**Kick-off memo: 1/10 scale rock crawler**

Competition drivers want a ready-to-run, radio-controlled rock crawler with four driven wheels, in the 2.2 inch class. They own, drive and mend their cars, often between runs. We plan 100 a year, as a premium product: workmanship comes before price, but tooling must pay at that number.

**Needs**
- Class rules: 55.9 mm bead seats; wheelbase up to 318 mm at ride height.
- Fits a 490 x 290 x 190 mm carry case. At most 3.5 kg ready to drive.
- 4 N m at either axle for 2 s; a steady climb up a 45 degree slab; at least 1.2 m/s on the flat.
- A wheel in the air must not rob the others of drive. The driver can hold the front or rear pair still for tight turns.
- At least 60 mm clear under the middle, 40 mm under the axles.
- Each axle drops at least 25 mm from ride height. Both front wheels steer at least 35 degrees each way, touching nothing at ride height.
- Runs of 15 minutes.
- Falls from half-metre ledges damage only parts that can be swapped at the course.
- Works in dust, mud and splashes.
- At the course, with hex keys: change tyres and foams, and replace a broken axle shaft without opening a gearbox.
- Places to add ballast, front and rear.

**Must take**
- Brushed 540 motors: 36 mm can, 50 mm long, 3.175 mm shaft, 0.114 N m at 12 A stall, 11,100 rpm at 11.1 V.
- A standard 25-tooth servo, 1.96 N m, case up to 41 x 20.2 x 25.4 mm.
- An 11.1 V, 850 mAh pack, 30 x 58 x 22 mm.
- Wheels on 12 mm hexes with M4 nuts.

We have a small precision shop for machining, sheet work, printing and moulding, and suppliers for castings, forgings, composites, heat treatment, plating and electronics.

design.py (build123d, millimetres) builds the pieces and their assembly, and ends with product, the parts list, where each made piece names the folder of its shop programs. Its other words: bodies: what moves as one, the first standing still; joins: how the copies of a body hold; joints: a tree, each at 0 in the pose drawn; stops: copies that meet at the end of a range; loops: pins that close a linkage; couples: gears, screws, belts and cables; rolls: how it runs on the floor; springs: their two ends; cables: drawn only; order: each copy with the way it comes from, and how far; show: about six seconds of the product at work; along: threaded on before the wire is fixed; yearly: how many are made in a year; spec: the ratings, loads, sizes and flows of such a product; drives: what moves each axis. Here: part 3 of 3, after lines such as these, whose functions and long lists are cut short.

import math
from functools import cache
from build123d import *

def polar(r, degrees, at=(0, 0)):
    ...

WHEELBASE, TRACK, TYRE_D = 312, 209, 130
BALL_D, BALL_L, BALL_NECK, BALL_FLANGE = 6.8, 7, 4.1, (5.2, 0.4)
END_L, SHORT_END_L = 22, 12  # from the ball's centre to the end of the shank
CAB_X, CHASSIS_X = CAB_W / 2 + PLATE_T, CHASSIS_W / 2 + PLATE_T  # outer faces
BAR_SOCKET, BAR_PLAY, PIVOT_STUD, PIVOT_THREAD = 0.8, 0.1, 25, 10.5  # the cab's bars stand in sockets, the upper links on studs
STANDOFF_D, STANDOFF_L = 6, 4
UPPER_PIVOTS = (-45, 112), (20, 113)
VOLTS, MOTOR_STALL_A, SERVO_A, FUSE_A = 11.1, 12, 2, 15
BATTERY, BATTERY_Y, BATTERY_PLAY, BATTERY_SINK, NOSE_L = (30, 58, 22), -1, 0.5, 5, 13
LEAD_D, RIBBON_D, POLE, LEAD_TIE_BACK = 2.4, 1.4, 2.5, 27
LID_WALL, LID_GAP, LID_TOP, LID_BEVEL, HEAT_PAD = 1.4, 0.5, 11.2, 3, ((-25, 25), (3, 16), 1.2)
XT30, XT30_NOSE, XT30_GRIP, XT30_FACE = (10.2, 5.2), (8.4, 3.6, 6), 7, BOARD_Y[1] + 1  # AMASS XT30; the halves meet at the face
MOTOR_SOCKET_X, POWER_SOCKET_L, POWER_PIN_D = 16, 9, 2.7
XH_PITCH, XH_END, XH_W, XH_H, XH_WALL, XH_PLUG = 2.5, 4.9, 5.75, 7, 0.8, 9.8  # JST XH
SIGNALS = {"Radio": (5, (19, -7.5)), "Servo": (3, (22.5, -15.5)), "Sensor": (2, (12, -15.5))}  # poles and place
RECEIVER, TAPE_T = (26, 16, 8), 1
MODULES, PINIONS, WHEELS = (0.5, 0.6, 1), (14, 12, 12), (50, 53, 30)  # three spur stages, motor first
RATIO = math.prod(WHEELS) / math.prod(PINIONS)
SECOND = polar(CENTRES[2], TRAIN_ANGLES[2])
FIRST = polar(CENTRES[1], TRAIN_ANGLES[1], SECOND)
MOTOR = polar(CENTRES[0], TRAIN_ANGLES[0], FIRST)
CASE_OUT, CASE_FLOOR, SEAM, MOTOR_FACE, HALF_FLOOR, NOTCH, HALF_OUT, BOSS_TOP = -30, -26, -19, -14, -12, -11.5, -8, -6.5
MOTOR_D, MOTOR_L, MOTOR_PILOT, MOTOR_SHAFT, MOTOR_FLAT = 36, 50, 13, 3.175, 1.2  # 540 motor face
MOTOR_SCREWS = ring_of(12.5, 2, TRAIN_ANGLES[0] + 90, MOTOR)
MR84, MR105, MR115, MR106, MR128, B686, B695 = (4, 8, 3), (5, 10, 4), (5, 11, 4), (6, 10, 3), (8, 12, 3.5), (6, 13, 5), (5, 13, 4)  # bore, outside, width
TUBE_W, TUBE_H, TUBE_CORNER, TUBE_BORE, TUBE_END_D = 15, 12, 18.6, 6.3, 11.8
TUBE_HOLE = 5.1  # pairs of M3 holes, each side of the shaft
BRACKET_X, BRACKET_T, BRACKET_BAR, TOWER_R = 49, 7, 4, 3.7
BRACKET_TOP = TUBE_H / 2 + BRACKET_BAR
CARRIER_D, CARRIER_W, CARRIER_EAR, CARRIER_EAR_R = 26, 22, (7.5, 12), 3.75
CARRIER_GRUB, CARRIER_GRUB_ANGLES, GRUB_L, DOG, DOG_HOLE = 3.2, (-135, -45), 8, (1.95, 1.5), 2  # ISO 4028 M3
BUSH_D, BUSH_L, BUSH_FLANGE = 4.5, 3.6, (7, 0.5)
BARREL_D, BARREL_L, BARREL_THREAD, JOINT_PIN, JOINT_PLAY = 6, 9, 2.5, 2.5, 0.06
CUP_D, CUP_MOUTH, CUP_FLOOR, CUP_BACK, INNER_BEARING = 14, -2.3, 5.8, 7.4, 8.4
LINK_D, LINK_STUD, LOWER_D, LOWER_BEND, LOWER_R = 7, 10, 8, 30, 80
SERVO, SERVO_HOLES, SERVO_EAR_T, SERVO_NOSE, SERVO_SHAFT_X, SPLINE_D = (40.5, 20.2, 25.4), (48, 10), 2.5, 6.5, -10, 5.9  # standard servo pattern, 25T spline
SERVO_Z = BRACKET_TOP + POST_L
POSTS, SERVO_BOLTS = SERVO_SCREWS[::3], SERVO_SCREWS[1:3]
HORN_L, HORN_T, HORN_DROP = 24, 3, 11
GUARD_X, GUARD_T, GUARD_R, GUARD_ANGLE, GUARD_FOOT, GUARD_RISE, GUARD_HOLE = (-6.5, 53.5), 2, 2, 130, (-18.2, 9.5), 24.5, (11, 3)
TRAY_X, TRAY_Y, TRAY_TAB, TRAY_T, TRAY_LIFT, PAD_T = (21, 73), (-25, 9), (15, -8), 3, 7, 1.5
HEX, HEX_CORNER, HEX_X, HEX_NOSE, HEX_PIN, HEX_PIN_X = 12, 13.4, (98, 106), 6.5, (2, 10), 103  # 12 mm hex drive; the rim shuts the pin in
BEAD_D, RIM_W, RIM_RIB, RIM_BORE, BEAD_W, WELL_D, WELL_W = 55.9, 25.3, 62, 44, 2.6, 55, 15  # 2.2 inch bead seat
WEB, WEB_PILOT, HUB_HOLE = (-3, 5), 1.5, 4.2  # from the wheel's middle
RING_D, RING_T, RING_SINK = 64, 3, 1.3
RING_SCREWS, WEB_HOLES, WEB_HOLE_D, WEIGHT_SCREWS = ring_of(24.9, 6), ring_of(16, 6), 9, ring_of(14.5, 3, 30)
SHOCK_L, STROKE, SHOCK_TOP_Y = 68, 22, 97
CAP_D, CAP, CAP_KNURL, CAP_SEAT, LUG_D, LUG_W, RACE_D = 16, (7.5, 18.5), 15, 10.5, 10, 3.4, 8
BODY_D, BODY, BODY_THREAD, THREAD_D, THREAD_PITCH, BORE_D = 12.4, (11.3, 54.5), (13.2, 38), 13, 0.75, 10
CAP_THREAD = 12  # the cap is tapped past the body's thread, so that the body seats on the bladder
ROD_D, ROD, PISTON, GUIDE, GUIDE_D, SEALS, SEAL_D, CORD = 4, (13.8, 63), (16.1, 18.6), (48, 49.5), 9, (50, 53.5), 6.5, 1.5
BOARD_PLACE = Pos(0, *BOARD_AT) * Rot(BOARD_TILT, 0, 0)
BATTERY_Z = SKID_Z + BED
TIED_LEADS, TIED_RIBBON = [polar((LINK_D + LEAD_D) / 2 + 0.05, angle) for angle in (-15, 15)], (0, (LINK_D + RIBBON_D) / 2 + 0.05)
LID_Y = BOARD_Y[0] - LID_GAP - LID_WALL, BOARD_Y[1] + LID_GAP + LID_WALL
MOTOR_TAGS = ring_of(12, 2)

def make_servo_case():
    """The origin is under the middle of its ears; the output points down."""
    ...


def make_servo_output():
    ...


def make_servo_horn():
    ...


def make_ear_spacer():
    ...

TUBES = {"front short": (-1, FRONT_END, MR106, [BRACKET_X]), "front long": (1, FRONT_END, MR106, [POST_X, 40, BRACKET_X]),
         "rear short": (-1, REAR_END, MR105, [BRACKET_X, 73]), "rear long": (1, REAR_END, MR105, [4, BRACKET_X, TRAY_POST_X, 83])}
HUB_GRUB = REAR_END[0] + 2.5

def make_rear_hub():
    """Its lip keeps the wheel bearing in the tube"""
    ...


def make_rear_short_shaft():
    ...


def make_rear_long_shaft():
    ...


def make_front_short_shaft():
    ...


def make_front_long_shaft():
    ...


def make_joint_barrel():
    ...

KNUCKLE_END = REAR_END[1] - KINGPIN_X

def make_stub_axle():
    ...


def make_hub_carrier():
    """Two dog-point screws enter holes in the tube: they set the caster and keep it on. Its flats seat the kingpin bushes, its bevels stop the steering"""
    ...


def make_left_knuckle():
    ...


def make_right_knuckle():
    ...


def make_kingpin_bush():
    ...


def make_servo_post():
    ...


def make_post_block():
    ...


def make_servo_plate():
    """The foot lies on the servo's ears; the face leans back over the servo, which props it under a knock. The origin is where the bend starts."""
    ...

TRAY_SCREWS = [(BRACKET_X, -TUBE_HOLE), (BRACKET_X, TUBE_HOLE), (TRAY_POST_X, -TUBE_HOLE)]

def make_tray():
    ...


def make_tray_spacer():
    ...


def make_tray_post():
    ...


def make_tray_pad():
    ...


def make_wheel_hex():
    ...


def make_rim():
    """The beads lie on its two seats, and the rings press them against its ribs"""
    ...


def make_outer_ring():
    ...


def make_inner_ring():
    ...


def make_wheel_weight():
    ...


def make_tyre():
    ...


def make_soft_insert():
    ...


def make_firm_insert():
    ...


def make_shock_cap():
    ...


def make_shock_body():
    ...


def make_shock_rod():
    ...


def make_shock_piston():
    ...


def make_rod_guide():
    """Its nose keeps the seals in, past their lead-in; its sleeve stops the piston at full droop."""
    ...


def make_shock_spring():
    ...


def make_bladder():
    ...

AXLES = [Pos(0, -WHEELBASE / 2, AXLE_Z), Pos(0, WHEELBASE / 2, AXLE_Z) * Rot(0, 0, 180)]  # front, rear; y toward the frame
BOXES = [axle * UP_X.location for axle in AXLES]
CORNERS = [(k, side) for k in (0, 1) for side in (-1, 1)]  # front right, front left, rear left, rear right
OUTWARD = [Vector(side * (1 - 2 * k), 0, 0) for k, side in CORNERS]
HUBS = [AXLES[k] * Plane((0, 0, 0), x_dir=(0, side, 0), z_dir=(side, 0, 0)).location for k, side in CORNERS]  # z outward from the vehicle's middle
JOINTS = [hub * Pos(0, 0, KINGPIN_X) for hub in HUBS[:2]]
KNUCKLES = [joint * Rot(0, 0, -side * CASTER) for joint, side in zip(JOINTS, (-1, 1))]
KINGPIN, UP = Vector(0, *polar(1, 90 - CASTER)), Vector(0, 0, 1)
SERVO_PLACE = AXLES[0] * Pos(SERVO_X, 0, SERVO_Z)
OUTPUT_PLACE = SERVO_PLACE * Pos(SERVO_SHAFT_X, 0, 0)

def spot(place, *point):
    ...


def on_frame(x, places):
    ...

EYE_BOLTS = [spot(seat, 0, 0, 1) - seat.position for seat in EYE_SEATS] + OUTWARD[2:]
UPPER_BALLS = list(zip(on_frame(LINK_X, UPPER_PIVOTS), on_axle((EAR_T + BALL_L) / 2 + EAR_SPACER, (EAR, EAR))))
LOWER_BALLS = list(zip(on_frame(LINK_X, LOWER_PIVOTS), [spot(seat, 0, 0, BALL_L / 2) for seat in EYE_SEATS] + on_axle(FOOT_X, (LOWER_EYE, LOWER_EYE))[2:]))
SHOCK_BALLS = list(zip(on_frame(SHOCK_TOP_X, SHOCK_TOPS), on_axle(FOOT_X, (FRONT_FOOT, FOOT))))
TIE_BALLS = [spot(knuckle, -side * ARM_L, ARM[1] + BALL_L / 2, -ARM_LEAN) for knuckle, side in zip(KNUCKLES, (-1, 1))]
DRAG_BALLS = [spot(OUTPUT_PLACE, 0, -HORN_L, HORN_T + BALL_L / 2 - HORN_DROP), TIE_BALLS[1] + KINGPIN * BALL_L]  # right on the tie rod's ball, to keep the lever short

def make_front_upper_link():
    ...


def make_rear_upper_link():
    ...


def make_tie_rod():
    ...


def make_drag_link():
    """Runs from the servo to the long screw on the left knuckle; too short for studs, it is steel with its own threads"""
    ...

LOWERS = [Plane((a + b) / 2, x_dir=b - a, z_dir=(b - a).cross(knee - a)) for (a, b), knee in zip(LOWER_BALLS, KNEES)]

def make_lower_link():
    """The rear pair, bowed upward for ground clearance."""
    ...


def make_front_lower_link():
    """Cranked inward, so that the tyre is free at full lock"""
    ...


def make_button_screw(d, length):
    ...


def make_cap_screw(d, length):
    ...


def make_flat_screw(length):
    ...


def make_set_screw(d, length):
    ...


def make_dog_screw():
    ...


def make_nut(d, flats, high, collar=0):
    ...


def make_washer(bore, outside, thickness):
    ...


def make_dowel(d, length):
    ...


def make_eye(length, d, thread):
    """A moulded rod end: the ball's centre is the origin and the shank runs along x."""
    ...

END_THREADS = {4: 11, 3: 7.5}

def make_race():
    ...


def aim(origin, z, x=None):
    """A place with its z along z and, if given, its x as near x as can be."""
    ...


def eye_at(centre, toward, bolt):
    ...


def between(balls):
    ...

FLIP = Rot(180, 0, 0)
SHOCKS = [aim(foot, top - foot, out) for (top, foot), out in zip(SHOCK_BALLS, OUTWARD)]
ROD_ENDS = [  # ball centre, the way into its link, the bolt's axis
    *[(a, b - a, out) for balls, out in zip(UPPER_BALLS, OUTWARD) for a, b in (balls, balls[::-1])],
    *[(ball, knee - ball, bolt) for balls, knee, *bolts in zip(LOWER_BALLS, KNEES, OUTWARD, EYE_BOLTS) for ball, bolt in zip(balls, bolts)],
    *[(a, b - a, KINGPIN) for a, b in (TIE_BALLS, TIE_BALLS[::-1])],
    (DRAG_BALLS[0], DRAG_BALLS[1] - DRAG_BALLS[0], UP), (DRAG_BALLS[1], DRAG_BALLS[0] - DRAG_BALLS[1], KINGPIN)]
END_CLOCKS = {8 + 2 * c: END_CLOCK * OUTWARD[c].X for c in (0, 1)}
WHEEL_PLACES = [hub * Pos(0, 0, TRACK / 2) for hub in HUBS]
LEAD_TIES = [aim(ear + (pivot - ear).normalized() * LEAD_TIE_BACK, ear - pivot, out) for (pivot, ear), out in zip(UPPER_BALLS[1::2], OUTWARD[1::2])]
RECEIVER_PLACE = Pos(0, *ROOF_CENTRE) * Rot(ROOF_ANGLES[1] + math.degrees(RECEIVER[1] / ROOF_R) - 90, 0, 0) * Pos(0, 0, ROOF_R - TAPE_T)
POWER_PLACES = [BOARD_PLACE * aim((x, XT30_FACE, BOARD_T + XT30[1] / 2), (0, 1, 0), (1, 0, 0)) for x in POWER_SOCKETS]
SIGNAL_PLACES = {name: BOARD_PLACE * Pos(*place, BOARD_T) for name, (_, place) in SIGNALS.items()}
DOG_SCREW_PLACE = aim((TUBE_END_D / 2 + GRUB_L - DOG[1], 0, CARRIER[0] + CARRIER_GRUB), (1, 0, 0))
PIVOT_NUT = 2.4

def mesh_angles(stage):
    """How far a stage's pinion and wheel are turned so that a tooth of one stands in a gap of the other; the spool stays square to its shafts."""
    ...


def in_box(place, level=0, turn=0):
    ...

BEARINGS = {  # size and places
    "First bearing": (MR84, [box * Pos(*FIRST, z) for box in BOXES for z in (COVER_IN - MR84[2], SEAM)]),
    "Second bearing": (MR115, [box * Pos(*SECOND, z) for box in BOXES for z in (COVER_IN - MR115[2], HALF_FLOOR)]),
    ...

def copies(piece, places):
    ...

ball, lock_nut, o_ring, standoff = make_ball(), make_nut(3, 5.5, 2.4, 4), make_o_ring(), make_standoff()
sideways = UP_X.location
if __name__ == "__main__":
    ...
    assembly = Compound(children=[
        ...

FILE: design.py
        *copies(make_button_screw(3, 10), [*[axle * Pos(-BRACKET_X, y, BRACKET_TOP) for axle in AXLES for y in (-TUBE_HOLE, TUBE_HOLE)],
                                           *[AXLES[0] * Pos(*place, BRACKET_TOP) for place in SERVO_BOLTS]]),  # Bracket screw
        JOINTS[0] * make_front_short_shaft(),  # Front short shaft-1
        JOINTS[1] * make_front_long_shaft(),  # Front long shaft-1
        HUBS[2] * make_rear_short_shaft(),  # Rear short shaft-1
        HUBS[3] * make_rear_long_shaft(),  # Rear long shaft-1
        *copies(make_rear_hub(), HUBS[2:]),  # Rear hub
        *copies(make_set_screw(3, 3), [hub * aim((way * (TUBE_END_D / 2 + 3), 0, HUB_GRUB), (way, 0, 0)) for hub in HUBS[2:] for way in (-1, 1)]),  # Hub screw
        *copies(make_hub_carrier(), KNUCKLES),  # Hub carrier
        *copies(make_dog_screw(), [place * Rot(0, 0, angle) * DOG_SCREW_PLACE for place in KNUCKLES for angle in CARRIER_GRUB_ANGLES]),  # Carrier screw
        KNUCKLES[0] * make_right_knuckle(),  # Right knuckle-1
        KNUCKLES[1] * make_left_knuckle(),  # Left knuckle-1
        *copies(make_kingpin_bush(), [place * aim((0, way * CARRIER_EAR[1], 0), (0, way, 0)) for place in KNUCKLES for way in (1, -1)]),  # Kingpin bush
        *copies(make_button_screw(3, 8), [place * aim((0, way * (CARRIER_EAR[1] + BUSH_L), 0), (0, way, 0)) for place in KNUCKLES for way in (1, -1)]),  # Kingpin screw
        *copies(make_joint_barrel(), [joint * Rot(90, 0, 0) for joint in JOINTS]),  # Joint barrel
        *copies(make_dowel(JOINT_PIN, CUP_D), [joint * aim((-CUP_D / 2, 0, 0), (1, 0, 0)) for joint in JOINTS]),  # Joint pin
        *copies(make_set_screw(BARREL_THREAD, 2.5), [Pos(joint.position + UP * (JOINT_PIN / 2 + 2.5)) for joint in JOINTS]),  # Joint screw
        *copies(make_stub_axle(), JOINTS),  # Stub axle

        *copies(make_wheel_hex(), HUBS),  # Wheel hex
        *copies(make_dowel(*HEX_PIN), [hub * aim((-HEX_PIN[1] / 2, 0, HEX_PIN_X), (1, 0, 0)) for hub in HUBS]),  # Hex pin
        *copies(make_rim(), WHEEL_PLACES),  # Rim
        *copies(make_firm_insert(), WHEEL_PLACES),  # Firm insert
        *copies(make_soft_insert(), WHEEL_PLACES),  # Soft insert
        *copies(make_tyre(), [aim(place.position, (way, 0, 0), UP) for place, way in zip(WHEEL_PLACES, (1, -1, 1, 1))]),  # Tyre
        *copies(make_outer_ring(), [place * Pos(0, 0, RIM_W / 2) for place in WHEEL_PLACES]),  # Outer ring
        *copies(make_inner_ring(), [place * Pos(0, 0, -RIM_W / 2 - RING_T) for place in WHEEL_PLACES]),  # Inner ring
        *copies(make_cap_screw(2.5, 30), [place * Pos(*at, RIM_W / 2 + RING_T - RING_SINK) for place in WHEEL_PLACES for at in RING_SCREWS]),  # Ring screw
        *copies(make_wheel_weight(), HUBS[:2]),  # Wheel weight
        *copies(make_button_screw(3, 12), [place * Pos(*at, WEB[1]) for place in WHEEL_PLACES[:2] for at in WEIGHT_SCREWS]),  # Weight screw
        *copies(make_washer(4.3, 9, 0.8), [place * Pos(0, 0, WEB[1]) for place in WHEEL_PLACES]),  # Wheel washer
        *copies(make_nut(4, 7, 3.2, 5), [place * Pos(0, 0, WEB[1] + 0.8) for place in WHEEL_PLACES]),  # Wheel nut

        *copies(make_front_upper_link(), map(between, UPPER_BALLS[:2])),  # Front upper link
        *copies(make_rear_upper_link(), map(between, UPPER_BALLS[2:])),  # Rear upper link
        *copies(make_front_lower_link(), [place.location for place in LOWERS[:2]]),  # Front lower link
        *copies(make_lower_link(), [place.location for place in LOWERS[2:]]),  # Lower link
        *copies(make_set_screw(4, 2 * LINK_STUD), [aim(centre + way.normalized() * (END_L - LINK_STUD), -way) for centre, way, _ in ROD_ENDS[:-2]]),  # Link stud
        between(TIE_BALLS) * make_tie_rod(),  # Tie rod-1
        between(DRAG_BALLS) * make_drag_link(),  # Drag link-1
        *copies(make_eye(END_L, LINK_D, 4), [eye_at(*end) * Rot(END_CLOCKS.get(n, 0), 0, 0) for n, end in enumerate(ROD_ENDS)]),  # Rod end
        *copies(ball, [aim(centre, bolt) for centre, _, bolt in ROD_ENDS]),  # Rod end ball
        *copies(make_set_screw(3, PIVOT_STUD), [aim(end, out) for end, out in zip(on_frame(CAB_X + PIVOT_NUT + 0.6, UPPER_PIVOTS), OUTWARD)]),  # Upper link screw
        *copies(make_nut(3, 5.5, PIVOT_NUT), [aim(seat, out) for seat, out in zip(on_frame(CAB_X, UPPER_PIVOTS), OUTWARD)]),  # Upper link nut
        *copies(make_button_screw(3, 20), [aim(balls[0] + out * BALL_L / 2, out) for balls, out in zip(LOWER_BALLS, OUTWARD)]),  # Lower link screw
        *copies(make_button_screw(3, 12), [aim(balls[1] + out * BALL_L / 2, out) for balls, out in zip(LOWER_BALLS + SHOCK_BALLS, EYE_BOLTS + OUTWARD)]),  # Ball screw
        *copies(make_ear_spacer(), [aim(balls[1] - out * BALL_L / 2, -out) for balls, out in zip(UPPER_BALLS, OUTWARD)]),  # Ear spacer
        *copies(make_cap_screw(3, 28), [aim(UPPER_BALLS[k][1] + OUTWARD[k] * BALL_L / 2, OUTWARD[k]) for k in (0, 3)]),  # Ear bolt
        *copies(lock_nut, [aim(UPPER_BALLS[k][1] + OUTWARD[k] * BALL_L / 2, OUTWARD[k]) for k in (1, 2)]),  # Ear nut
        aim(TIE_BALLS[0] + KINGPIN * BALL_L / 2, KINGPIN) * make_button_screw(3, 16),  # Tie rod screw-1

        aim(DRAG_BALLS[1] + KINGPIN * (BALL_L / 2 + STANDOFF_L), KINGPIN) * make_button_screw(3, 25),  # Drag link screw-1
        Pos(DRAG_BALLS[0] + UP * BALL_L / 2) * make_button_screw(3, 10),  # Horn ball screw-1
        *copies(standoff, [*[aim(top - out * BALL_L / 2, -out) for (top, _), out in zip(SHOCK_BALLS, OUTWARD)], aim(DRAG_BALLS[1] + KINGPIN * BALL_L / 2, KINGPIN)]),  # Standoff

        *copies(make_shock_cap(), SHOCKS),  # Shock cap
        *copies(make_race(), [place * sideways for place in SHOCKS]),  # Foot race
        *copies(ball, [aim(foot, out) for (_, foot), out in zip(SHOCK_BALLS, OUTWARD)]),  # Foot ball
        *copies(make_bladder(), SHOCKS),  # Bladder
        *copies(make_shock_body(), SHOCKS),  # Shock body
        *copies(o_ring, [place * Pos(0, 0, SEALS[0] + (SEALS[1] - SEALS[0]) * f) for place in SHOCKS for f in (0.75, 0.25)]),  # Rod seal
        *copies(make_rod_guide(), SHOCKS),  # Rod guide
        *copies(make_shock_spring(), [place * Pos(0, 0, PISTON[1]) for place in SHOCKS]),  # Shock spring
        *copies(make_shock_rod(), SHOCKS),  # Shock rod
        *copies(make_shock_piston(), SHOCKS),  # Shock piston
        *copies(make_nut(3, 5.5, 1.5), [place * Pos(0, 0, PISTON[0]) * FLIP for place in SHOCKS]),  # Piston nut
        *copies(o_ring, [place * Pos(0, 0, BODY[1] + CORD / 2) for place in SHOCKS]),  # Bump ring
        *copies(make_eye(SHORT_END_L, 6, 3), [eye_at(top, foot - top, out) for (top, foot), out in zip(SHOCK_BALLS, OUTWARD)]),  # Shock end
        *copies(ball, [aim(top, out) for (top, _), out in zip(SHOCK_BALLS, OUTWARD)]),  # Shock end ball
        *copies(make_button_screw(3, 20), [aim(top + out * BALL_L / 2, out) for (top, _), out in zip(SHOCK_BALLS, OUTWARD)]),  # Shock screw

        AXLES[0] * Pos(0, 0, TUBE_H / 2) * make_post_block(),  # Post block-1
        *copies(make_servo_post(), [AXLES[0] * Pos(*place, BRACKET_TOP) for place in POSTS]),  # Servo post
        SERVO_PLACE * make_servo_case(),  # Servo-1
        OUTPUT_PLACE * make_servo_output(),  # Servo output-1
        OUTPUT_PLACE * Pos(0, 0, -HORN_DROP) * make_servo_horn(),  # Servo horn-1
        OUTPUT_PLACE * Pos(0, 0, -HORN_DROP) * FLIP * make_button_screw(3, 6),  # Horn screw-1
        AXLES[0] * Pos(0, GUARD_FOOT[0], SERVO_Z + SERVO_EAR_T) * make_servo_plate(),  # Servo plate-1
        *copies(make_button_screw(3, 10), [AXLES[0] * Pos(*place, SERVO_Z) * FLIP for place in SERVO_BOLTS]),  # Servo screw
        *copies(make_cap_screw(3, 50), [AXLES[0] * Pos(*place, -TUBE_H / 2) * FLIP for place in POSTS]),  # Post screw
        *copies(lock_nut, [AXLES[0] * Pos(*place, SERVO_Z + SERVO_EAR_T + GUARD_T) for place in SERVO_BOLTS + POSTS]),  # Servo nut
        *copies(make_tray_spacer(), [AXLES[1] * Pos(*place, BRACKET_TOP) for place in TRAY_SCREWS[:2]]),  # Tray spacer
        AXLES[1] * Pos(*TRAY_SCREWS[2], TUBE_H / 2) * make_tray_post(),  # Tray post-1
        AXLES[1] * Pos(0, 0, BRACKET_TOP + TRAY_LIFT) * make_tray(),  # Tray-1
        *copies(make_flat_screw(20), [AXLES[1] * Pos(*place, BRACKET_TOP + TRAY_LIFT + TRAY_T) for place in TRAY_SCREWS]),  # Tray screw
        AXLES[1] * Pos(0, 0, BRACKET_TOP + TRAY_LIFT + TRAY_T) * make_tray_pad(),  # Tray pad-1
    ])


# ================================================================ the product
def of(name, *numbers):
    """Copies by name; they are counted from 0 here."""
    return [f"{name}-{n + 1}" for n in numbers]


def share(name, each, k):
    return of(name, *range(each * k, each * (k + 1)))


def bearing(name, n):
    return of(name, n) + of(name + " ring", n)


def rod_end(n):
    return of("Rod end", n) + of("Rod end ball", n)


def put(names, way=None, travel=150):
    return {"put": names, **({"from": tuple(way), "travel": travel} if way is not None else {})}


def group(name, *steps):
    return {"group": name, "steps": list(steps)}


def way_of(place, *way):
    return spot(place, *way) - place.position


ENDS = "front", "rear"
CORNER_NAMES = "front right", "front left", "rear left", "rear right"
SIDES = "right", "left"
TUBE_NAMES = [f"{kind.capitalize()} tube-1" for kind in TUBES]
SHAFT_NAMES = [f"{kind.capitalize()} shaft-1" for kind in TUBES]
KNUCKLE_NAMES = "Right knuckle-1", "Left knuckle-1"
UPPER_NAMES = of("Front upper link", 0, 1) + of("Rear upper link", 0, 1)
LOWER_NAMES = of("Front lower link", 0, 1) + of("Lower link", 0, 1)
BRACKET_NAMES = ["Right front bracket-1", "Left front bracket-1", *of("Link bracket", 0, 1)]
POWER_PLUGS = [("Motor socket-1", "Motor plug-1"), ("Battery socket-1", "Battery plug-1"), ("Motor socket-2", "Motor plug-2")]
SIGNAL_PLUGS = [(f"{name} socket-1", f"{name} plug-1") for name in SIGNALS]
ON_BOARD = [socket_name for socket_name, _ in POWER_PLUGS + SIGNAL_PLUGS] + ["Switch-1", *of("Bridge chip", 0, 1)]
LEAD_LINKS, LEAD_TIE_NAMES = [f"{corner} upper link" for corner in CORNER_NAMES[1::2]], ["Front lead tie-1", "Rear lead tie-1"]
X, Y = Vector(1, 0, 0), Vector(0, 1, 0)
BLACK, BARE, STEEL = "black anodised", "aluminium", "steel"
ALUMINIUM, STRONG_ALUMINIUM, ACETAL = "aluminium 6061-T6", "aluminium 7075-T6", "acetal (POM)"
GEAR_STEEL, SHAFT_STEEL = "case-hardening steel 16MnCr5", "alloy steel 42CrMo4"

MADE = {
    (ALUMINIUM, BLACK): ["Chassis spacer", "Cab spacer", "Tail bar", "Gear case", "Motor case", "Case cover", "Front short tube", "Front long tube", "Rear short tube",
                         "Rear long tube", "Rear hub", "Outer ring", "Inner ring", "Front upper link", "Rear upper link", "Tie rod", "Lower link", "Shock cap", "Shock body", "Tray",
                         "Front lower link", "Controller base"],
    (STRONG_ALUMINIUM, BLACK): ["Link bracket", "Hub carrier", "Right knuckle", "Left knuckle", "Right front bracket", "Left front bracket", "Chassis plate", "Cab plate", "Left cab plate"],
    (STRONG_ALUMINIUM, BARE): ["Wheel hex"],
    (ALUMINIUM, BARE): ["Link ear", "Ear spacer", "Standoff", "Post block", "Servo post", "Tray spacer", "Tray post"],
    ("aluminium 5052-H32", BARE): ["Servo plate"],
    (GEAR_STEEL, STEEL): ["Motor pinion", "First wheel", "First shaft", "Second wheel", "Second shaft", "Spool gear"],
    (SHAFT_STEEL, "blackened steel"): ["Front short shaft", "Front long shaft", "Rear short shaft", "Rear long shaft", "Stub axle", "Joint barrel", "Drag link"],
    ("stainless steel 303", "stainless steel"): ["Shock rod"],
    ("spring steel", STEEL): ["Shock spring"],
    ("phosphor bronze", "bronze"): ["Kingpin bush", "Rod guide"],
    ("brass C360", "brass"): ["Wheel weight"],
    ("PA12", "black plastic"): ["Controller lid"],
    (ACETAL, "black plastic"): ["Skid", "Rim", "Shock piston"],
    ("PC", "black plastic"): ["Roof", "Tail panel"],
    ("rubber NR", "#3a3b3d rubber"): ["Tyre"],
    ("foam", "grey foam"): ["Firm insert", "Soft insert", "Receiver tape"],
    ("fabric", "dark grey fabric"): ["Tray pad"],
    ("FR4", "black plastic"): ["Controller"]}
STANDARD = {  # every screw that goes into metal gets medium thread lock
    "ISO7380 M2.5x8": ["Flange screw"], "ISO7380 M2.5x16": ["Board screw"], "ISO7380 M2.5x25": ["Cover screw"], "ISO7380 M3x6": ["Horn screw"], "ISO7380 M3x8": ["Kingpin screw"],
    "ISO7380 M3x10": ["Cab screw", "Bracket screw", "Horn ball screw", "Servo screw"], "ISO7380 M3x12": ["Skid screw", "Ear screw", "Ball screw", "Weight screw"],
    "ISO7380 M3x16": ["Tie rod screw"], "ISO7380 M3x20": ["Lower link screw", "Shock screw"], "ISO7380 M3x30": ["Long ear screw"],
    "ISO4762 M2.5x16": ["Case screw"], "ISO4762 M2.5x30": ["Ring screw"], "ISO4762 M3x8": ["Motor screw"], "ISO4762 M3x28": ["Ear bolt"], "ISO4762 M3x50": ["Post screw"],
    "ISO10642 M3x20": ["Tray screw"], "ISO4026 M2.5x2.5": ["Joint screw"], "ISO4026 M3x3": ["Pinion screw", "Hub screw"], "ISO4026 M4x20": ["Link stud"],
    "ISO10511 M3": ["Ear nut", "Servo nut"], "ISO4032 M3": ["Upper link nut"], "ISO10511 M4": ["Wheel nut"], "ISO4035 M3": ["Piston nut"], "ISO7089 M4": ["Wheel washer"],
    "ISO2338 2.5x6": ["Case dowel"], "ORING 4x1.5": ["Bump ring"]}


def thread(male, d, pitch, start, end):
    return {"male": male, "d": d, "pitch": pitch, "from": start, "to": end}


def unit(name, finish, material, grams, **more):
    return {"bought": name, "finish": finish, "material": material, "grams": grams, **more}


MOTOR_NAME, SERVO_NAME = "brushed DC motor 540, 55 turns, 11.1 V, 12 A at stall", "low-profile metal-gear steering servo 6 V 2 A, 1.96 N m"
PIECES = {name: {"folder": name.lower().replace(" ", "_"), "material": material, "finish": finish} for (material, finish), names in MADE.items() for name in names}
BLACKENED = "Board screw", "Case screw", "Ring screw", "Motor screw", "Post screw", "Pinion screw", "Hub screw", "Upper link nut", "Joint screw", "Link stud", "Bump ring"
PIECES |= {name: {"bought": size, **({} if name in BLACKENED else {"finish": "stainless steel"})} for size, names in STANDARD.items() for name in names}
for name, ((bore, outside, width), _) in BEARINGS.items():
    grams = round(0.0045 * (outside ** 2 - bore ** 2) * width, 1)
    number = {B686: 686, B695: 695}.get((bore, outside, width), f"MR{outside}{bore}")
    sold_as = f"shielded ball bearing {number}ZZ {bore}x{outside}x{width}"
    PIECES |= {name: unit(sold_as, STEEL, "bearing steel 100Cr6", round(0.7 * grams, 1)), name + " ring": unit(sold_as, STEEL, "bearing steel 100Cr6", round(0.3 * grams, 1))}
PIECES |= {
    "Motor": unit(MOTOR_NAME, "blackened steel", "steel DC01", 160, threads=[thread(False, 3, 0.5, (x - MOTOR[0], y - MOTOR[1], 0), (x - MOTOR[0], y - MOTOR[1], 5)) for x, y in MOTOR_SCREWS]),
    "Motor rotor": unit(MOTOR_NAME, STEEL, "hardened shaft steel", 4),
    "Servo": unit(SERVO_NAME, "black plastic", "PA6-GF30", 46),
    "Servo output": unit(SERVO_NAME, STEEL, "steel C45", 2, threads=[thread(False, 3, 0.5, (0, 0, 1.5 - HORN_DROP), (0, 0, 7.5 - HORN_DROP))]),
    "Servo horn": unit("servo horn 25T, 24 mm", BLACK, ALUMINIUM, 2, threads=[thread(False, 3, 0.5, (0, -HORN_L, HORN_T), (0, -HORN_L, 0))]),
    "Joint pin": unit("hardened dowel pin ISO 8734 2.5 x 14", STEEL, "bearing steel 100Cr6", 0.55),
    "Carrier screw": unit("dog-point set screw ISO 4028 M3 x 8, 45H", "blackened steel", SHAFT_STEEL, 0.35, threads=[thread(True, 3, 0.5, (0, 0, 0), (0, 0, DOG[1] - GRUB_L))]),
    "Upper link screw": unit("socket stud M3 x 25, class 12.9", "blackened steel", SHAFT_STEEL, 1.1, threads=[thread(True, 3, 0.5, (0, 0, 0), (0, 0, -PIVOT_STUD))]),
    # Tightened to 3 kN, it keeps the flanged balls shut to 2.6 N m; a stalled servo puts 1.3 N m on them.
    "Drag link screw": unit("button head screw ISO 7380 M3 x 25, class 12.9, nickel-plated", "chrome", SHAFT_STEEL, 1.5, threads=[thread(True, 3, 0.5, (0, 0, 0), (0, 0, -25))]),
    "Hex pin": unit("hardened dowel pin ISO 8734 2 x 10", STEEL, "bearing steel 100Cr6", 0.25),
    "Battery": unit("LiPo battery pack 3S 11.1 V 850 mAh 45C with balance lead, protection and thermistor", "black plastic", "PVC", 80),
    **{name: unit(f"{kind}, 15 A, 30 A peak", "yellow plastic", "PA6", 1.2) for name, kind in (("Battery socket", "board socket XT30PW-M"), ("Battery plug", "cable plug XT30U-F"),
                                                                                                ("Motor socket", "board socket XT30PW-F"), ("Motor plug", "cable plug XT30U-M"))},
    **{f"{name} {half}": unit(f"keyed {half} JST XH, {poles} poles, 3 A", "white plastic", "PA6", 0.3) for name, (poles, _) in SIGNALS.items() for half in ("socket", "plug")},
    "Switch": unit("slide switch OS102011MA1Q, 12 V 0.1 A", "black plastic", "PA6", 0.5),
    "Bridge chip": unit("H-bridge chip VNH5019A-E, 24 V 30 A, with current sense and thermal cut-out", "black plastic", "bakelite", 1.5),
    "Heat pad": unit("self-adhesive thermal gap pad 1.2 mm, 3 W/mK", "grey rubber", "silicone", 2),
    "Receiver": unit("2.4 GHz radio receiver, 4 channels, 6 V 0.05 A, with fail-safe", "black plastic", "ABS", 5),
    "Battery strap": unit("hook-and-loop strap 10 mm", "black fabric", "fabric", 1, flexible=True),
    **{name: unit("cable tie 2.5 mm", "black plastic", "PA6", 0.2, flexible=True) for name in ("Front tie", "Rear tie", "Tail tie", "Front lead tie", "Rear lead tie")},
    "Rod end": unit("rod end M4 with flanged 6.8 mm ball", "black plastic", "PA6-GF30", 0.8, threads=[thread(False, 4, 0.7, (END_L, 0, 0), (END_L - END_THREADS[4], 0, 0))]),
    "Rod end ball": unit("rod end M4 with flanged 6.8 mm ball", "chrome", "steel C45", 1),
    "Shock end": unit("short rod end M3 with flanged 6.8 mm ball", "black plastic", "PA6-GF30", 0.4, threads=[thread(False, 3, 0.5, (SHORT_END_L, 0, 0), (SHORT_END_L - END_THREADS[3], 0, 0))]),
    "Shock end ball": unit("short rod end M3 with flanged 6.8 mm ball", "chrome", "steel C45", 1),
    "Foot race": unit("flanged swivel ball 6.8 mm in an 8 mm steel race", "blackened steel", "steel C45", 0.5),
    "Foot ball": unit("flanged swivel ball 6.8 mm in an 8 mm steel race", "chrome", "steel C45", 1),
    "Rod seal": unit("O-ring 4 x 1.5, NBR 50 Shore A", "black rubber", "rubber NBR", 0.04),  # soft, so that spring and weight shut the shock
    "Bladder": unit("shock bladder 12 mm", "black rubber", "rubber NBR", 0.2)}
for name, threads in {
        "Shock cap": [thread(False, THREAD_D, THREAD_PITCH, (0, 0, CAP[1]), (0, 0, CAP_THREAD))],
        "Shock body": [thread(True, THREAD_D, THREAD_PITCH, (0, 0, BODY_THREAD[0]), (0, 0, BODY_THREAD[1]))]}.items():
    PIECES[name]["threads"] = threads

BODIES, MOVES, LOOPS, COUPLES, STOPS, SPRINGS = {"frame": []}, [], [], [], [], []
JOINS = [["Roof-1", tie, "tie"] for tie in of("Front tie", 0, 1) + of("Rear tie", 0, 1)]
JOINS += [["Cab spacer-2", tie, "tie"] for tie in of("Front tie", 0, 1)] + [[piece, tie, "tie"] for piece in ("Cab spacer-3", "Tail panel-1") for tie in of("Rear tie", 0, 1)]
JOINS += [["Tail panel-1", "Tail tie-1", "tie"], ["Tail bar-1", "Tail tie-1", "tie"], ["Battery-1", "Battery strap-1", "tie"], ["Skid-1", "Battery strap-1", "tie"],
          ["Receiver-1", "Receiver tape-1", "glue"], ["Roof-1", "Receiver tape-1", "glue"], ["Tray pad-1", "Tray-1", "glue"], ["Heat pad-1", "Controller base-1", "glue"]]
JOINS += [[name, "Controller-1", "solder"] for name in ON_BOARD] + [[plug, socket_name, "press"] for socket_name, plug in POWER_PLUGS + SIGNAL_PLUGS]


def joint(name, kind, on, moves, at, axis, **more):
    MOVES.append({"name": name, "type": kind, "on": on, "moves": moves, "at": tuple(at), "axis": tuple(axis), **more})


def swivel(name, on, moves, at, axis):
    joint(name, "ball", on, moves, at, axis)


def close(first, second, at):
    LOOPS.append({"between": [first, second], "type": "ball", "at": tuple(at)})


def wheel(c):
    return [*of("Wheel hex", c), *of("Hex pin", c), *of("Rim", c), *of("Firm insert", c), *of("Soft insert", c), *of("Tyre", c), *of("Outer ring", c), *of("Inner ring", c),
            *share("Ring screw", 6, c), *of("Wheel washer", c), *of("Wheel nut", c)]


# Suspension: four links and two shocks to each axle. The balls tilt 25 degrees; the shocks' stops end their swing before that.
for c, (corner, (k, _)) in enumerate(zip(CORNER_NAMES, CORNERS)):
    axle, (top, foot) = f"{ENDS[k]} axle", SHOCK_BALLS[c]
    lower, upper, rod, shock = (f"{corner} {part}" for part in ("lower link", "upper link", "shock rod", "shock body"))
    BODIES[lower] = [LOWER_NAMES[c], *share("Link stud", 2, 4 + c), *share("Rod end", 2, 4 + c)]
    BODIES[upper] = [UPPER_NAMES[c], *share("Link stud", 2, c), *share("Rod end", 2, c)]
    BODIES[rod] = [*of("Shock rod", c), *of("Shock piston", c), *of("Piston nut", c), *of("Shock end", c), *of("Bump ring", c)]
    BODIES[shock] = [*of("Shock body", c), *of("Shock cap", c), *of("Foot race", c), *of("Bladder", c), *share("Rod seal", 2, c), *of("Rod guide", c), *of("Shock spring", c)]
    swivel(lower, "frame", lower, LOWER_BALLS[c][0], (LOWER_BALLS[c][1] - LOWER_BALLS[c][0]).normalized())
    swivel(upper, "frame", upper, UPPER_BALLS[c][0], (UPPER_BALLS[c][1] - UPPER_BALLS[c][0]).normalized())
    swivel(rod, "frame", rod, top, (foot - top).normalized())
    joint(f"{corner} shock", "slide", rod, shock, top, (foot - top).normalized(), range=[0, STROKE], lifted=True)
    if c % 2:
        close(lower, axle, LOWER_BALLS[c][1])
    else:
        swivel(axle, lower, axle, LOWER_BALLS[c][1], Y)
    close(upper, axle, UPPER_BALLS[c][1])
    close(shock, axle, foot)
    STOPS += [{"joint": f"{corner} shock", "at": 0, "between": of("Bump ring", c) + of("Shock body", c)},
              {"joint": f"{corner} shock", "at": STROKE, "between": of("Shock piston", c) + of("Rod guide", c)}]
    SPRINGS.append({"copy": of("Shock spring", c)[0], "from": [shock, tuple(spot(SHOCKS[c], 0, 0, GUIDE[0]))], "to": [rod, tuple(spot(SHOCKS[c], 0, 0, PISTON[1]))]})
    JOINS += [[*of("Foot race", c), *of("Shock cap", c), "press"], [*of("Rod guide", c), *of("Shock body", c), "press"],
              [*of("Spool bearing", c), TUBE_NAMES[c], "press"]]

# Drives: a motor and three spur stages on each axle.
for k, end in enumerate(ENDS):
    axle, pair = f"{end} axle", (2 * k, 2 * k + 1)
    BODIES[axle] = [*[f"{name}-{k + 1}" for name in ("Gear case", "Motor case", "Case cover", "Link ear", "Case screw", "Ear screw", "Long ear screw", "Motor", "Ear bolt", "Ear nut")],
                    *[copy for name in ("Motor screw", "First bearing", "Second bearing", "Spool bearing", "Bracket screw", "Ball screw", "Ear spacer", "Foot ball")
                      for copy in of(name, *pair)],
                    *share("Case dowel", 4, k), *share("Cover screw", 3, k), *share("Flange screw", 8, k), *share("Ball screw", 2, 2 + k),
                    *TUBE_NAMES[2 * k:2 * k + 2], *BRACKET_NAMES[2 * k:2 * k + 2],
                    *of("Rod end ball", *[first + 2 * c + 1 for first in (0, 8) for c in pair])]
    BODIES[f"{end} spool"] = [*of("Spool gear", k), *of("Spool bearing ring", *pair), *SHAFT_NAMES[2 * k:2 * k + 2]]
    BODIES[f"{end} second gear"] = [*of("Second shaft", k), *of("Second wheel", k), *of("Second bearing ring", *pair)]
    BODIES[f"{end} first gear"] = [*of("First shaft", k), *of("First wheel", k), *of("First bearing ring", *pair)]
    BODIES[f"{end} rotor"] = [*of("Motor rotor", k), *of("Motor pinion", k), *of("Pinion screw", k)]
    BODIES[LEAD_LINKS[k]].append(LEAD_TIE_NAMES[k])
    JOINS.append([UPPER_NAMES[2 * k + 1], LEAD_TIE_NAMES[k], "tie"])
    joint(f"{end} drive", "hinge", axle, f"{end} spool", AXLES[k].position, X)
    driver = f"{end} drive"
    for stage, part, place, pinion, wheel_name in ((2, "second gear", SECOND, "Second shaft", "Spool gear"), (1, "first gear", FIRST, "First shaft", "Second wheel"),
                                                   (0, "rotor", MOTOR, "Motor pinion", "First wheel")):
        joint(f"{end} {part}", "hinge", axle, f"{end} {part}", spot(BOXES[k], *place, SEAM), X)
        COUPLES.append({"follows": f"{end} {part}", "drive": driver, "ratio": -WHEELS[stage] / PINIONS[stage], "between": of(pinion, k) + of(wheel_name, k)})
        driver = f"{end} {part}"
    JOINS += [[*of(a, k), *of(b, k), "press"] for a, b in (("First wheel", "First shaft"), ("Second wheel", "Second shaft"))]
    JOINS += [[*of(name, 2 * k + n), *of(seat, k), "press"] for name in ("First bearing", "Second bearing") for n, seat in enumerate(("Case cover", "Motor case"))]
    JOINS += [[dowel, *of("Gear case", k), "press"] for dowel in share("Case dowel", 4, k)]
BODIES["rear axle"] += [*of("Wheel bearing", 0, 1), *of("Rear hub", 0, 1), *share("Hub screw", 4, 0), *of("Tray spacer", 0, 1), "Tray post-1", "Tray-1", *of("Tray screw", 0, 1, 2), "Tray pad-1"]
BODIES["rear spool"] += wheel(2) + wheel(3) + of("Wheel bearing ring", 0, 1)
BODIES["front axle"] += [*of("Shaft bearing", 0, 1), *of("Hub carrier", 0, 1), *[copy for name in ("Carrier screw", "Kingpin bush", "Kingpin screw", "Servo nut") for copy in share(name, 4, 0)],
                         *of("Bracket screw", 4, 5), "Post block-1", *of("Servo post", 0, 1), "Servo-1", "Servo plate-1", *of("Servo screw", 0, 1), *of("Post screw", 0, 1)]
BODIES["front spool"] += of("Shaft bearing ring", 0, 1)

# Steering: servo, drag link, left knuckle, tie rod, right knuckle; a shaft joint on each kingpin axis.
for c, side in enumerate(SIDES):
    knuckle, barrel, hub, centre = f"{side} knuckle", f"{side} barrel", f"{side} front wheel", JOINTS[c].position
    BODIES[knuckle] = [KNUCKLE_NAMES[c], *of("Knuckle bearing", c), *of("Stub bearing", c), *of("Rod end ball", 16 + c)]
    BODIES[barrel] = [*of("Joint barrel", c), *of("Joint pin", c), *of("Joint screw", c)]
    BODIES[hub] = [*of("Stub axle", c), *of("Knuckle bearing ring", c), *of("Stub bearing ring", c), *of("Wheel weight", c), *share("Weight screw", 3, c), *wheel(c)]
    joint(f"{side} kingpin", "hinge", "front axle", knuckle, centre, KINGPIN)
    joint(barrel, "hinge", "front spool", barrel, centre, UP)
    joint(f"{side} cross pin", "hinge", barrel, hub, centre, Y)
    LOOPS.append({"between": [knuckle, hub], "at": tuple(spot(JOINTS[c], 0, 0, KNUCKLE_END - B695[2] / 2)), "axis": tuple(X)})  # the wheel's bearings
    JOINS += [[*of("Shaft bearing", c), TUBE_NAMES[c], "press"], [*of("Knuckle bearing", c), KNUCKLE_NAMES[c], "press"],
              [*of("Stub bearing", c), KNUCKLE_NAMES[c], "press"], [*of("Wheel bearing", c), TUBE_NAMES[2 + c], "press"]]
BODIES["right knuckle"] += ["Tie rod screw-1"]
BODIES["left knuckle"] += ["Drag link screw-1", "Standoff-5", *of("Rod end ball", 19)]
BODIES["servo horn"] = ["Servo output-1", "Servo horn-1", "Horn screw-1", "Horn ball screw-1", *of("Rod end ball", 18)]
BODIES["tie rod"], BODIES["drag link"] = ["Tie rod-1", *of("Link stud", 16, 17), *of("Rod end", 16, 17)], ["Drag link-1", *of("Rod end", 18, 19)]
SERVO_SWING = -46.1, 46.5  # the left, then the right knuckle is at its lock; the controller's end points lie one degree short
joint("steering", "hinge", "front axle", "servo horn", OUTPUT_PLACE.position, UP, range=list(SERVO_SWING))
STOPS += [{"joint": "steering", "at": at, "between": [KNUCKLE_NAMES[c], *of("Hub carrier", c)]} for at, c in zip(SERVO_SWING, (1, 0))]
swivel("drag link", "servo horn", "drag link", DRAG_BALLS[0], (DRAG_BALLS[1] - DRAG_BALLS[0]).normalized())
swivel("tie rod", "left knuckle", "tie rod", TIE_BALLS[1], X)
close("drag link", "left knuckle", DRAG_BALLS[1])
close("tie rod", "right knuckle", TIE_BALLS[0])


def axle_steps(k):
    """One axle, built on the bench from the gear case outward."""
    end, inward = ENDS[k], way_of(BOXES[k], 0, 0, 1)
    one = lambda name: of(name, k)
    aside = [group(f"{end} second gear", put(one("Second shaft")), put(one("Second wheel"), -inward)),
             group(f"{end} first gear", put(one("First shaft")), put(one("First wheel"), -inward)),
             group(f"{end} motor", put(one("Motor") + one("Motor rotor")), put(one("Motor pinion"), -inward),
                   put(one("Pinion screw"), way_of(in_box(MOTOR, 0, mesh_angles(0)[0])[k], 1, 0, 0))),
             group(f"{end} motor case", put(one("Motor case")), put(bearing("First bearing", 2 * k + 1), -inward), put(bearing("Second bearing", 2 * k + 1), -inward)),
             group(f"{end} cover", put(one("Case cover")), put(bearing("First bearing", 2 * k), inward), put(bearing("Second bearing", 2 * k), inward))]
    steps = [put(one("Gear case")), put(share("Case dowel", 2, 2 * k), -inward), put(share("Case dowel", 2, 2 * k + 1), inward), put([f"@{end} second gear"], inward), put(one("Spool gear"), inward),
             put([f"@{end} motor case"], inward), put(one("Case screw"), inward), put([f"@{end} first gear"], -inward), put([f"@{end} motor"], inward),
             put(share("Motor screw", 2, k), -inward), put([f"@{end} cover"], -inward), put(share("Cover screw", 3, k), -inward),
             put(one("Link ear"), inward), put(one("Ear screw") + one("Long ear screw"), inward)]
    for c in (2 * k, 2 * k + 1):
        corner, out = CORNER_NAMES[c], OUTWARD[c]
        aside.append(group(f"{corner} tube", put([TUBE_NAMES[c]]), put(bearing("Spool bearing", c), -out)))
        steps += [put([f"@{corner} tube"], out), put(share("Flange screw", 4, c), out), put([BRACKET_NAMES[c]], UP)]
        link = [put([f"@{corner} lower link"], EYE_BOLTS[c]), put(of("Ball screw", c), EYE_BOLTS[c])]
        if k:
            steps += [put([SHAFT_NAMES[c]], out, 200), put(bearing("Wheel bearing", c - 2), out), put(of("Rear hub", c - 2), out),
                      *[put(of("Hub screw", 2 * c - 4 + n), way_of(HUBS[c], way, 0, 0)) for n, way in enumerate((-1, 1))], *link]
        else:
            aside += [group(f"{corner} shaft", put([SHAFT_NAMES[c]]), put(of("Joint barrel", c), UP), put(of("Joint screw", c), UP), put(of("Stub axle", c), out), put(of("Joint pin", c), Y)),
                      group(f"{corner} knuckle", put([KNUCKLE_NAMES[c]]), put(bearing("Knuckle bearing", c), -out), put(bearing("Stub bearing", c), out),
                            *[put(of("Kingpin bush", 2 * c + n), -KINGPIN * way, 5) for n, way in enumerate((1, -1))])]
            steps += [put(bearing("Shaft bearing", c), out), put(of("Hub carrier", c), out),
                      *[put(of("Carrier screw", 2 * c + n), way_of(KNUCKLES[c], *polar(1, angle), 0)) for n, angle in enumerate(CARRIER_GRUB_ANGLES)], *link,
                      put([f"@{corner} shaft"], out, 200), put([f"@{corner} knuckle"], out),
                      *[put(of("Kingpin screw", 2 * c + n), KINGPIN * way) for n, way in enumerate((1, -1))]]
        steps += [put(of("Wheel hex", c), out), put(of("Hex pin", c), Y)]
    steps.append(put(share("Bracket screw", 2, k), UP))
    if k:
        steps += [put([*of("Tray spacer", 0, 1), "Tray post-1"], UP), put(["Tray-1"], UP), put(of("Tray screw", 0, 1, 2), UP), put(["Tray pad-1"], UP)]
    else:
        nuts = [{"put": of("Servo nut", n), "path": [(0, 0, 6), (0, TUBE_HOLE - y + 1, 0), (0, 0, 100)]} for n, (_, y) in enumerate(SERVO_BOLTS + POSTS)]
        aside.append(group("servo", put(["Servo-1", "Servo output-1"]), put(["Servo horn-1"], -UP), put(["Horn screw-1"], -UP), put(["@drag link"], -Y), put(["Horn ball screw-1"], UP),
                           put(["Servo plate-1"], UP), put(of("Servo screw", 0, 1), -UP), *nuts[:2]))
        steps += [put(["Post block-1"], UP), put(of("Bracket screw", 4, 5), UP), put(of("Servo post", 0, 1), UP), put(["@tie rod"], KINGPIN), put(["Tie rod screw-1"], KINGPIN),
                  put(["@servo"], UP), put(of("Post screw", 0, 1), -UP), *nuts[2:], put(["Standoff-5"], KINGPIN), put(["Drag link screw-1"], KINGPIN)]
    return [*aside, group(f"{end} axle", *steps)]


def link_steps(name, rod, first, studs=2):
    ends = [(rod_end(first + n), -ROD_ENDS[first + n][1].normalized()) for n in (0, 1)]
    return group(name, put([rod]), *[put(of("Link stud", first + n), ends[n][1]) for n in range(studs)], *[put(names, way) for names, way in ends])


def corner_steps(c):
    """The links, the shock and the wheel of one corner, built on the bench."""
    corner, out, along = CORNER_NAMES[c], OUTWARD[c], way_of(SHOCKS[c], 0, 0, 1)
    one = lambda name: of(name, c)
    return [link_steps(f"{corner} upper link", UPPER_NAMES[c], 2 * c), link_steps(f"{corner} lower link", LOWER_NAMES[c], 8 + 2 * c),
            group(f"{corner} piston", put(one("Shock rod")), put(one("Shock piston"), -along), put(one("Piston nut"), -along)),
            group(f"{corner} cap", put(one("Shock cap")), put(one("Foot race") + one("Foot ball"), way_of(SHOCKS[c], 1, 0, 0)), put(one("Bladder"), along)),
            group(f"{corner} shock", put(one("Shock body")), *[put([seal], -along) for seal in share("Rod seal", 2, c)], put(one("Rod guide"), -along), put(one("Shock spring"), -along),
                  put([f"@{corner} piston"], -along), put(one("Bump ring"), along), put(one("Shock end") + one("Shock end ball"), along), put([f"@{corner} cap"], -along)),
            group(f"{corner} wheel", put(one("Rim")), put(one("Firm insert"), out), put(one("Soft insert"), out), put(one("Tyre"), out), put(one("Inner ring"), -out),
                  put(one("Outer ring"), out), put(share("Ring screw", 6, c), out), *([put(one("Wheel weight"), -out), put(share("Weight screw", 3, c), out)] if c < 2 else []))]


BOARD_UP, BOARD_BACK = way_of(BOARD_PLACE, 0, 0, 1), way_of(BOARD_PLACE, 0, 1, 0)
CAB_PLATES = "Cab plate-1", "Left cab plate-1"


def frame_steps():
    """The frame is stacked on its right side. Plates and links slide onto the pivots' studs, the bars stand in sockets, and what has no pilot is screwed as it is held."""
    right, left = (0, 3), (1, 2)
    aside = [group("board", put(["Controller-1"]), *[put([name], BOARD_UP) for name in ON_BOARD]),
             group("controller", put(["Controller base-1"]), put(["Heat pad-1"], BOARD_UP), put(["@board"], BOARD_UP), put(["Controller lid-1"], BOARD_UP), put(share("Board screw", 4, 0), BOARD_UP)),
             *[group(f"{end} pivot", put(of("Chassis spacer", k)), *[put(of("Upper link screw", c), OUTWARD[c]) for c in (2 * k, 2 * k + 1)]) for k, end in enumerate(ENDS)]]
    steps = [put(["Skid-1"]), put(["Chassis plate-1"], -X), put(["Skid screw-1"], -X), *[put([f"@{end} pivot"], X) for end in ENDS], put(["Chassis plate-2"], X), put(["Skid screw-2"], X),
             *[put([f"@{CORNER_NAMES[c]} upper link"], -X) for c in right], put([CAB_PLATES[0]], -X), put(of("Upper link nut", *right), -X),
             put(["@controller"], X), put(of("Cab screw", 4, 6), -X), put(["Cab spacer-2"], X), put(["Cab screw-1"], -X), put(["Cab spacer-3"], X), put(["Cab screw-3"], -X),
             put(["Cab spacer-1", "Tail bar-1"], X), *[put([f"@{CORNER_NAMES[c]} upper link"], X) for c in left],
             put([CAB_PLATES[1]], X), put(of("Upper link nut", *left), X), put(of("Cab screw", 1, 3, 5, 7), X),
             {"put": ["Battery-1"], "path": [(0, 0, BATTERY_SINK + 0.5), (0, 200, 0)]}, {"put": ["Battery strap-1"], "in_place": "threaded"},
             *[put([plug], BOARD_UP) for _, plug in SIGNAL_PLUGS], *[{"put": [plug], "path": [tuple(BOARD_BACK * (XT30_NOSE[2] + 2)), tuple(BOARD_UP * 100)]} for _, plug in POWER_PLUGS]]
    return aside + steps


ORDER = [link_steps("tie rod", "Tie rod-1", 16), link_steps("drag link", "Drag link-1", 18, 0), *[step for c in range(4) for step in corner_steps(c)], *axle_steps(0), *axle_steps(1),
         group("roof", put(["Roof-1"]), put(["Receiver tape-1"], -UP), put(["Receiver-1"], -UP)),
         *frame_steps(),
         put(["@front axle"], -Y, 200), put(["@rear axle"], Y, 200), put(share("Ear spacer", 4, 0), UP),
         *[put(of(name, k), OUTWARD[c]) for name, k, c in (("Ear bolt", 0, 0), ("Ear nut", 0, 1), ("Ear bolt", 1, 3), ("Ear nut", 1, 2))],
         *[put(names, OUTWARD[c]) for c, corner in enumerate(CORNER_NAMES)
           for names in (of("Lower link screw", c), of("Standoff", c), [f"@{corner} shock"], of("Shock screw", c) + of("Ball screw", 4 + c))],
         put(["Tail panel-1"], UP + Y), put(["@roof"], UP), {"put": [*of("Front tie", 0, 1), *of("Rear tie", 0, 1), "Tail tie-1", *LEAD_TIE_NAMES], "in_place": "tied"},
         *[put(names, OUTWARD[c]) for c, corner in enumerate(CORNER_NAMES) for names in ([f"@{corner} wheel"], of("Wheel washer", c), of("Wheel nut", c))]]


def cable(d, *stations):
    """Stations are (body, point) or (body, point, heading); without a heading the cable runs from the station before to the one after."""
    points = [Vector(station[1]) for station in stations]
    headings = [Vector(station[2]) if len(station) > 2 else points[k + 1] - points[k - 1] for k, station in enumerate(stations)]
    return {"d": d, "finish": "black rubber", "through": [[station[0], tuple(point), tuple(heading.normalized())] for station, point, heading in zip(stations, points, headings)]}


def power_plug(n, x):
    return "frame", spot(POWER_PLACES[n], x, 0, XT30_GRIP + 2 * (n != 1)), BOARD_BACK


def signal_plug(name):
    return "frame", spot(SIGNAL_PLACES[name], 0, 0, XH_PLUG), BOARD_UP


def over_lid(x):
    """A thin lead's way forward over the lid, and down between it and the front roof bar."""
    return ("frame", spot(BOARD_PLACE, x, -22, LID_TOP + 5), -BOARD_BACK), ("frame", spot(BOARD_PLACE, x, -32.5, LID_TOP + 0.5)), ("frame", spot(BOARD_PLACE, x, LID_Y[0] - 1.8, 2), -BOARD_UP)


def tied(k, place):
    return LEAD_LINKS[k], spot(LEAD_TIES[k], *place, 0), way_of(LEAD_TIES[k], 0, 0, 1)


def motor_tag(k, n):
    """The last stations of a motor's lead: from the tie it loops outward and drops onto the tag."""
    tag = spot(in_box(MOTOR, MOTOR_FACE)[k], *MOTOR_TAGS[n], MOTOR_L + 2)
    loop = (tag + way_of(AXLES[k], -7, 5, 23), way_of(AXLES[k], 3, -2, -1)) if n else (tag + way_of(AXLES[k], -3, -7, 21), way_of(AXLES[k], 3, 0, -2))
    return tied(k, TIED_LEADS[n]), (f"{ENDS[k]} axle", *loop), (f"{ENDS[k]} axle", tag + UP * 2, -UP)

# Electrics
#   11.1 V: 3S battery, 16 AWG leads, XT30 plug (the main disconnect; 15 A, 30 A peak), 15 A slow fuse, controller with low-voltage cut-off.
#     Front and rear motor, 3 A rated and 12 A at stall: one VNH5019 bridge each (own gate drive, dead time and thermal cut-out; 16 kHz), XT30 plug, two 16 AWG leads, tied to an upper link.
#     The microcontroller reads each bridge's current: it allows stall for 2 s (a winding warms by 25 K), then holds that motor to 3 A. So the pack gives 26 A for 2 s at most, and 8 A after.
#     The pack's thermistor, on a two-core lead, stops both motors at 60 C.
#   6 V, 3 A: the controller's step-down converter, through its on/off switch; off, the bridges are open.
#     Servo, 2 A: three-core lead with a keyed plug; its pulse comes from the microcontroller, which keeps it inside the steering stops.
#     Receiver, 0.05 A: five-core lead with steering, throttle and axle select, as pulses of 3.3 V.
#   3.3 V, 0.02 A: the microcontroller, at 10 MHz, on the level of the receiver's pulses. The receiver's fail-safe stops both motors.
CABLES = [cable(LEAD_D, power_plug(1, x), ("frame", (x, 56, 107), -UP), ("frame", (x, 42, 92)), ("frame", (x, BATTERY_Y + BATTERY[1] / 2, BATTERY_Z + 13), -Y)) for x in (-POLE, POLE)]
for n, x in enumerate((-POLE, POLE)):
    inside = 16.8 + 2.8 * n
    CABLES += [cable(LEAD_D, power_plug(2, x), ("frame", (9.5 + 3 * n, 57, 110), -UP), ("frame", (inside - 3, 40, 102), -Y), ("frame", (inside, 10, 104), -Y),
                     ("frame", (inside, -45, 102 + 2 * n), -Y), ("frame", (29 + 3 * n, -72, 102 + 2 * n)), *motor_tag(0, n)),
               cable(LEAD_D, power_plug(0, x), ("frame", (x - MOTOR_SOCKET_X - 9, 64, 120)), (LEAD_LINKS[1], (-29, 82, 107 + 4 * n)), *motor_tag(1, n))]
CABLES += [cable(RIBBON_D, signal_plug("Servo"), *over_lid(22.5), ("frame", (25, -45, 120)), ("frame", (25, -76, 123)),
                 tied(0, TIED_RIBBON), ("front axle", (22, -126, 125)), ("front axle", spot(SERVO_PLACE, 3, SERVO[1] / 2, 12), -Y)),
           cable(RIBBON_D, signal_plug("Sensor"), *over_lid(12), ("frame", (10, -35, 128)), ("frame", (8, -26, BATTERY_Z + BATTERY[2]), -UP)),
           cable(RIBBON_D, signal_plug("Radio"), ("frame", (21, 9, 158)), ("frame", spot(RECEIVER_PLACE, RECEIVER[0] / 2 - 5, 0, -RECEIVER[2] / 2), -X))]


def droop(*strokes):
    return {f"{corner} shock": stroke for corner, stroke in zip(CORNER_NAMES, strokes)}


MOTOR_RPM, MOTOR_STALL, EFFICIENCY, SERVO_STALL = 11100, 0.114, 0.9, 1.96  # at 11.1 V; N m at 12 A; of the three stages; N m
STALL = round(MOTOR_STALL * RATIO * EFFICIENCY, 1)

product = {
    "name": "Motor-on-axle competition rock crawler, 1/10 scale",
    "yearly": 100,
    "pieces": PIECES, "bodies": BODIES, "joins": JOINS, "joints": MOVES, "loops": LOOPS, "couples": COUPLES, "stops": STOPS, "springs": SPRINGS, "cables": CABLES, "order": ORDER,
    "drives": [*[{"joint": f"{end} drive", "by": of("Motor", k) + of("Motor rotor", k), "rated": round(STALL / 4, 1), "peak": STALL, "speed": round(6 * MOTOR_RPM / RATIO)}
                 for k, end in enumerate(ENDS)],
               {"joint": "steering", "by": ["Servo-1", "Servo output-1"], "rated": round(SERVO_STALL / 3, 2), "peak": SERVO_STALL, "speed": 350}],
    "rolls": {"along": [0, -1, 0], "wheels": [["front drive", "Tyre-1"], ["front drive", "Tyre-2"], ["rear drive", "Tyre-3"], ["rear drive", "Tyre-4"]]},
    "spec": {"size": [WHEELBASE + TYRE_D, 260, 169], "volts": VOLTS, "run_hours": 0.25,
             "loads": [{"joint": "front drive", "newton_metres": STALL}, {"joint": "rear drive", "newton_metres": STALL}, {"joint": "steering", "newton_metres": SERVO_STALL}],
             "grams": 2750},
    "show": [{"move": {"roll": 200, "steering": 0, **droop(3, 3, 3, 3)}, "seconds": 1.2},
             {"move": {"roll": 330, "steering": 45, **droop(3, 5, 5, 3)}, "seconds": 0.9},
             {"move": {"roll": 460, "steering": -45, **droop(5, 3, 3, 5)}, "seconds": 1.1},
             {"move": {"roll": 540, "steering": 0, **droop(16, 3, 16, 3)}, "seconds": 1},
             {"move": {"roll": 640, "steering": 0, **droop(3, 16, 3, 16)}, "seconds": 1.2},
             {"move": {"roll": 720, "steering": 0, **droop(0, 0, 0, 0)}, "seconds": 0.8}],
}
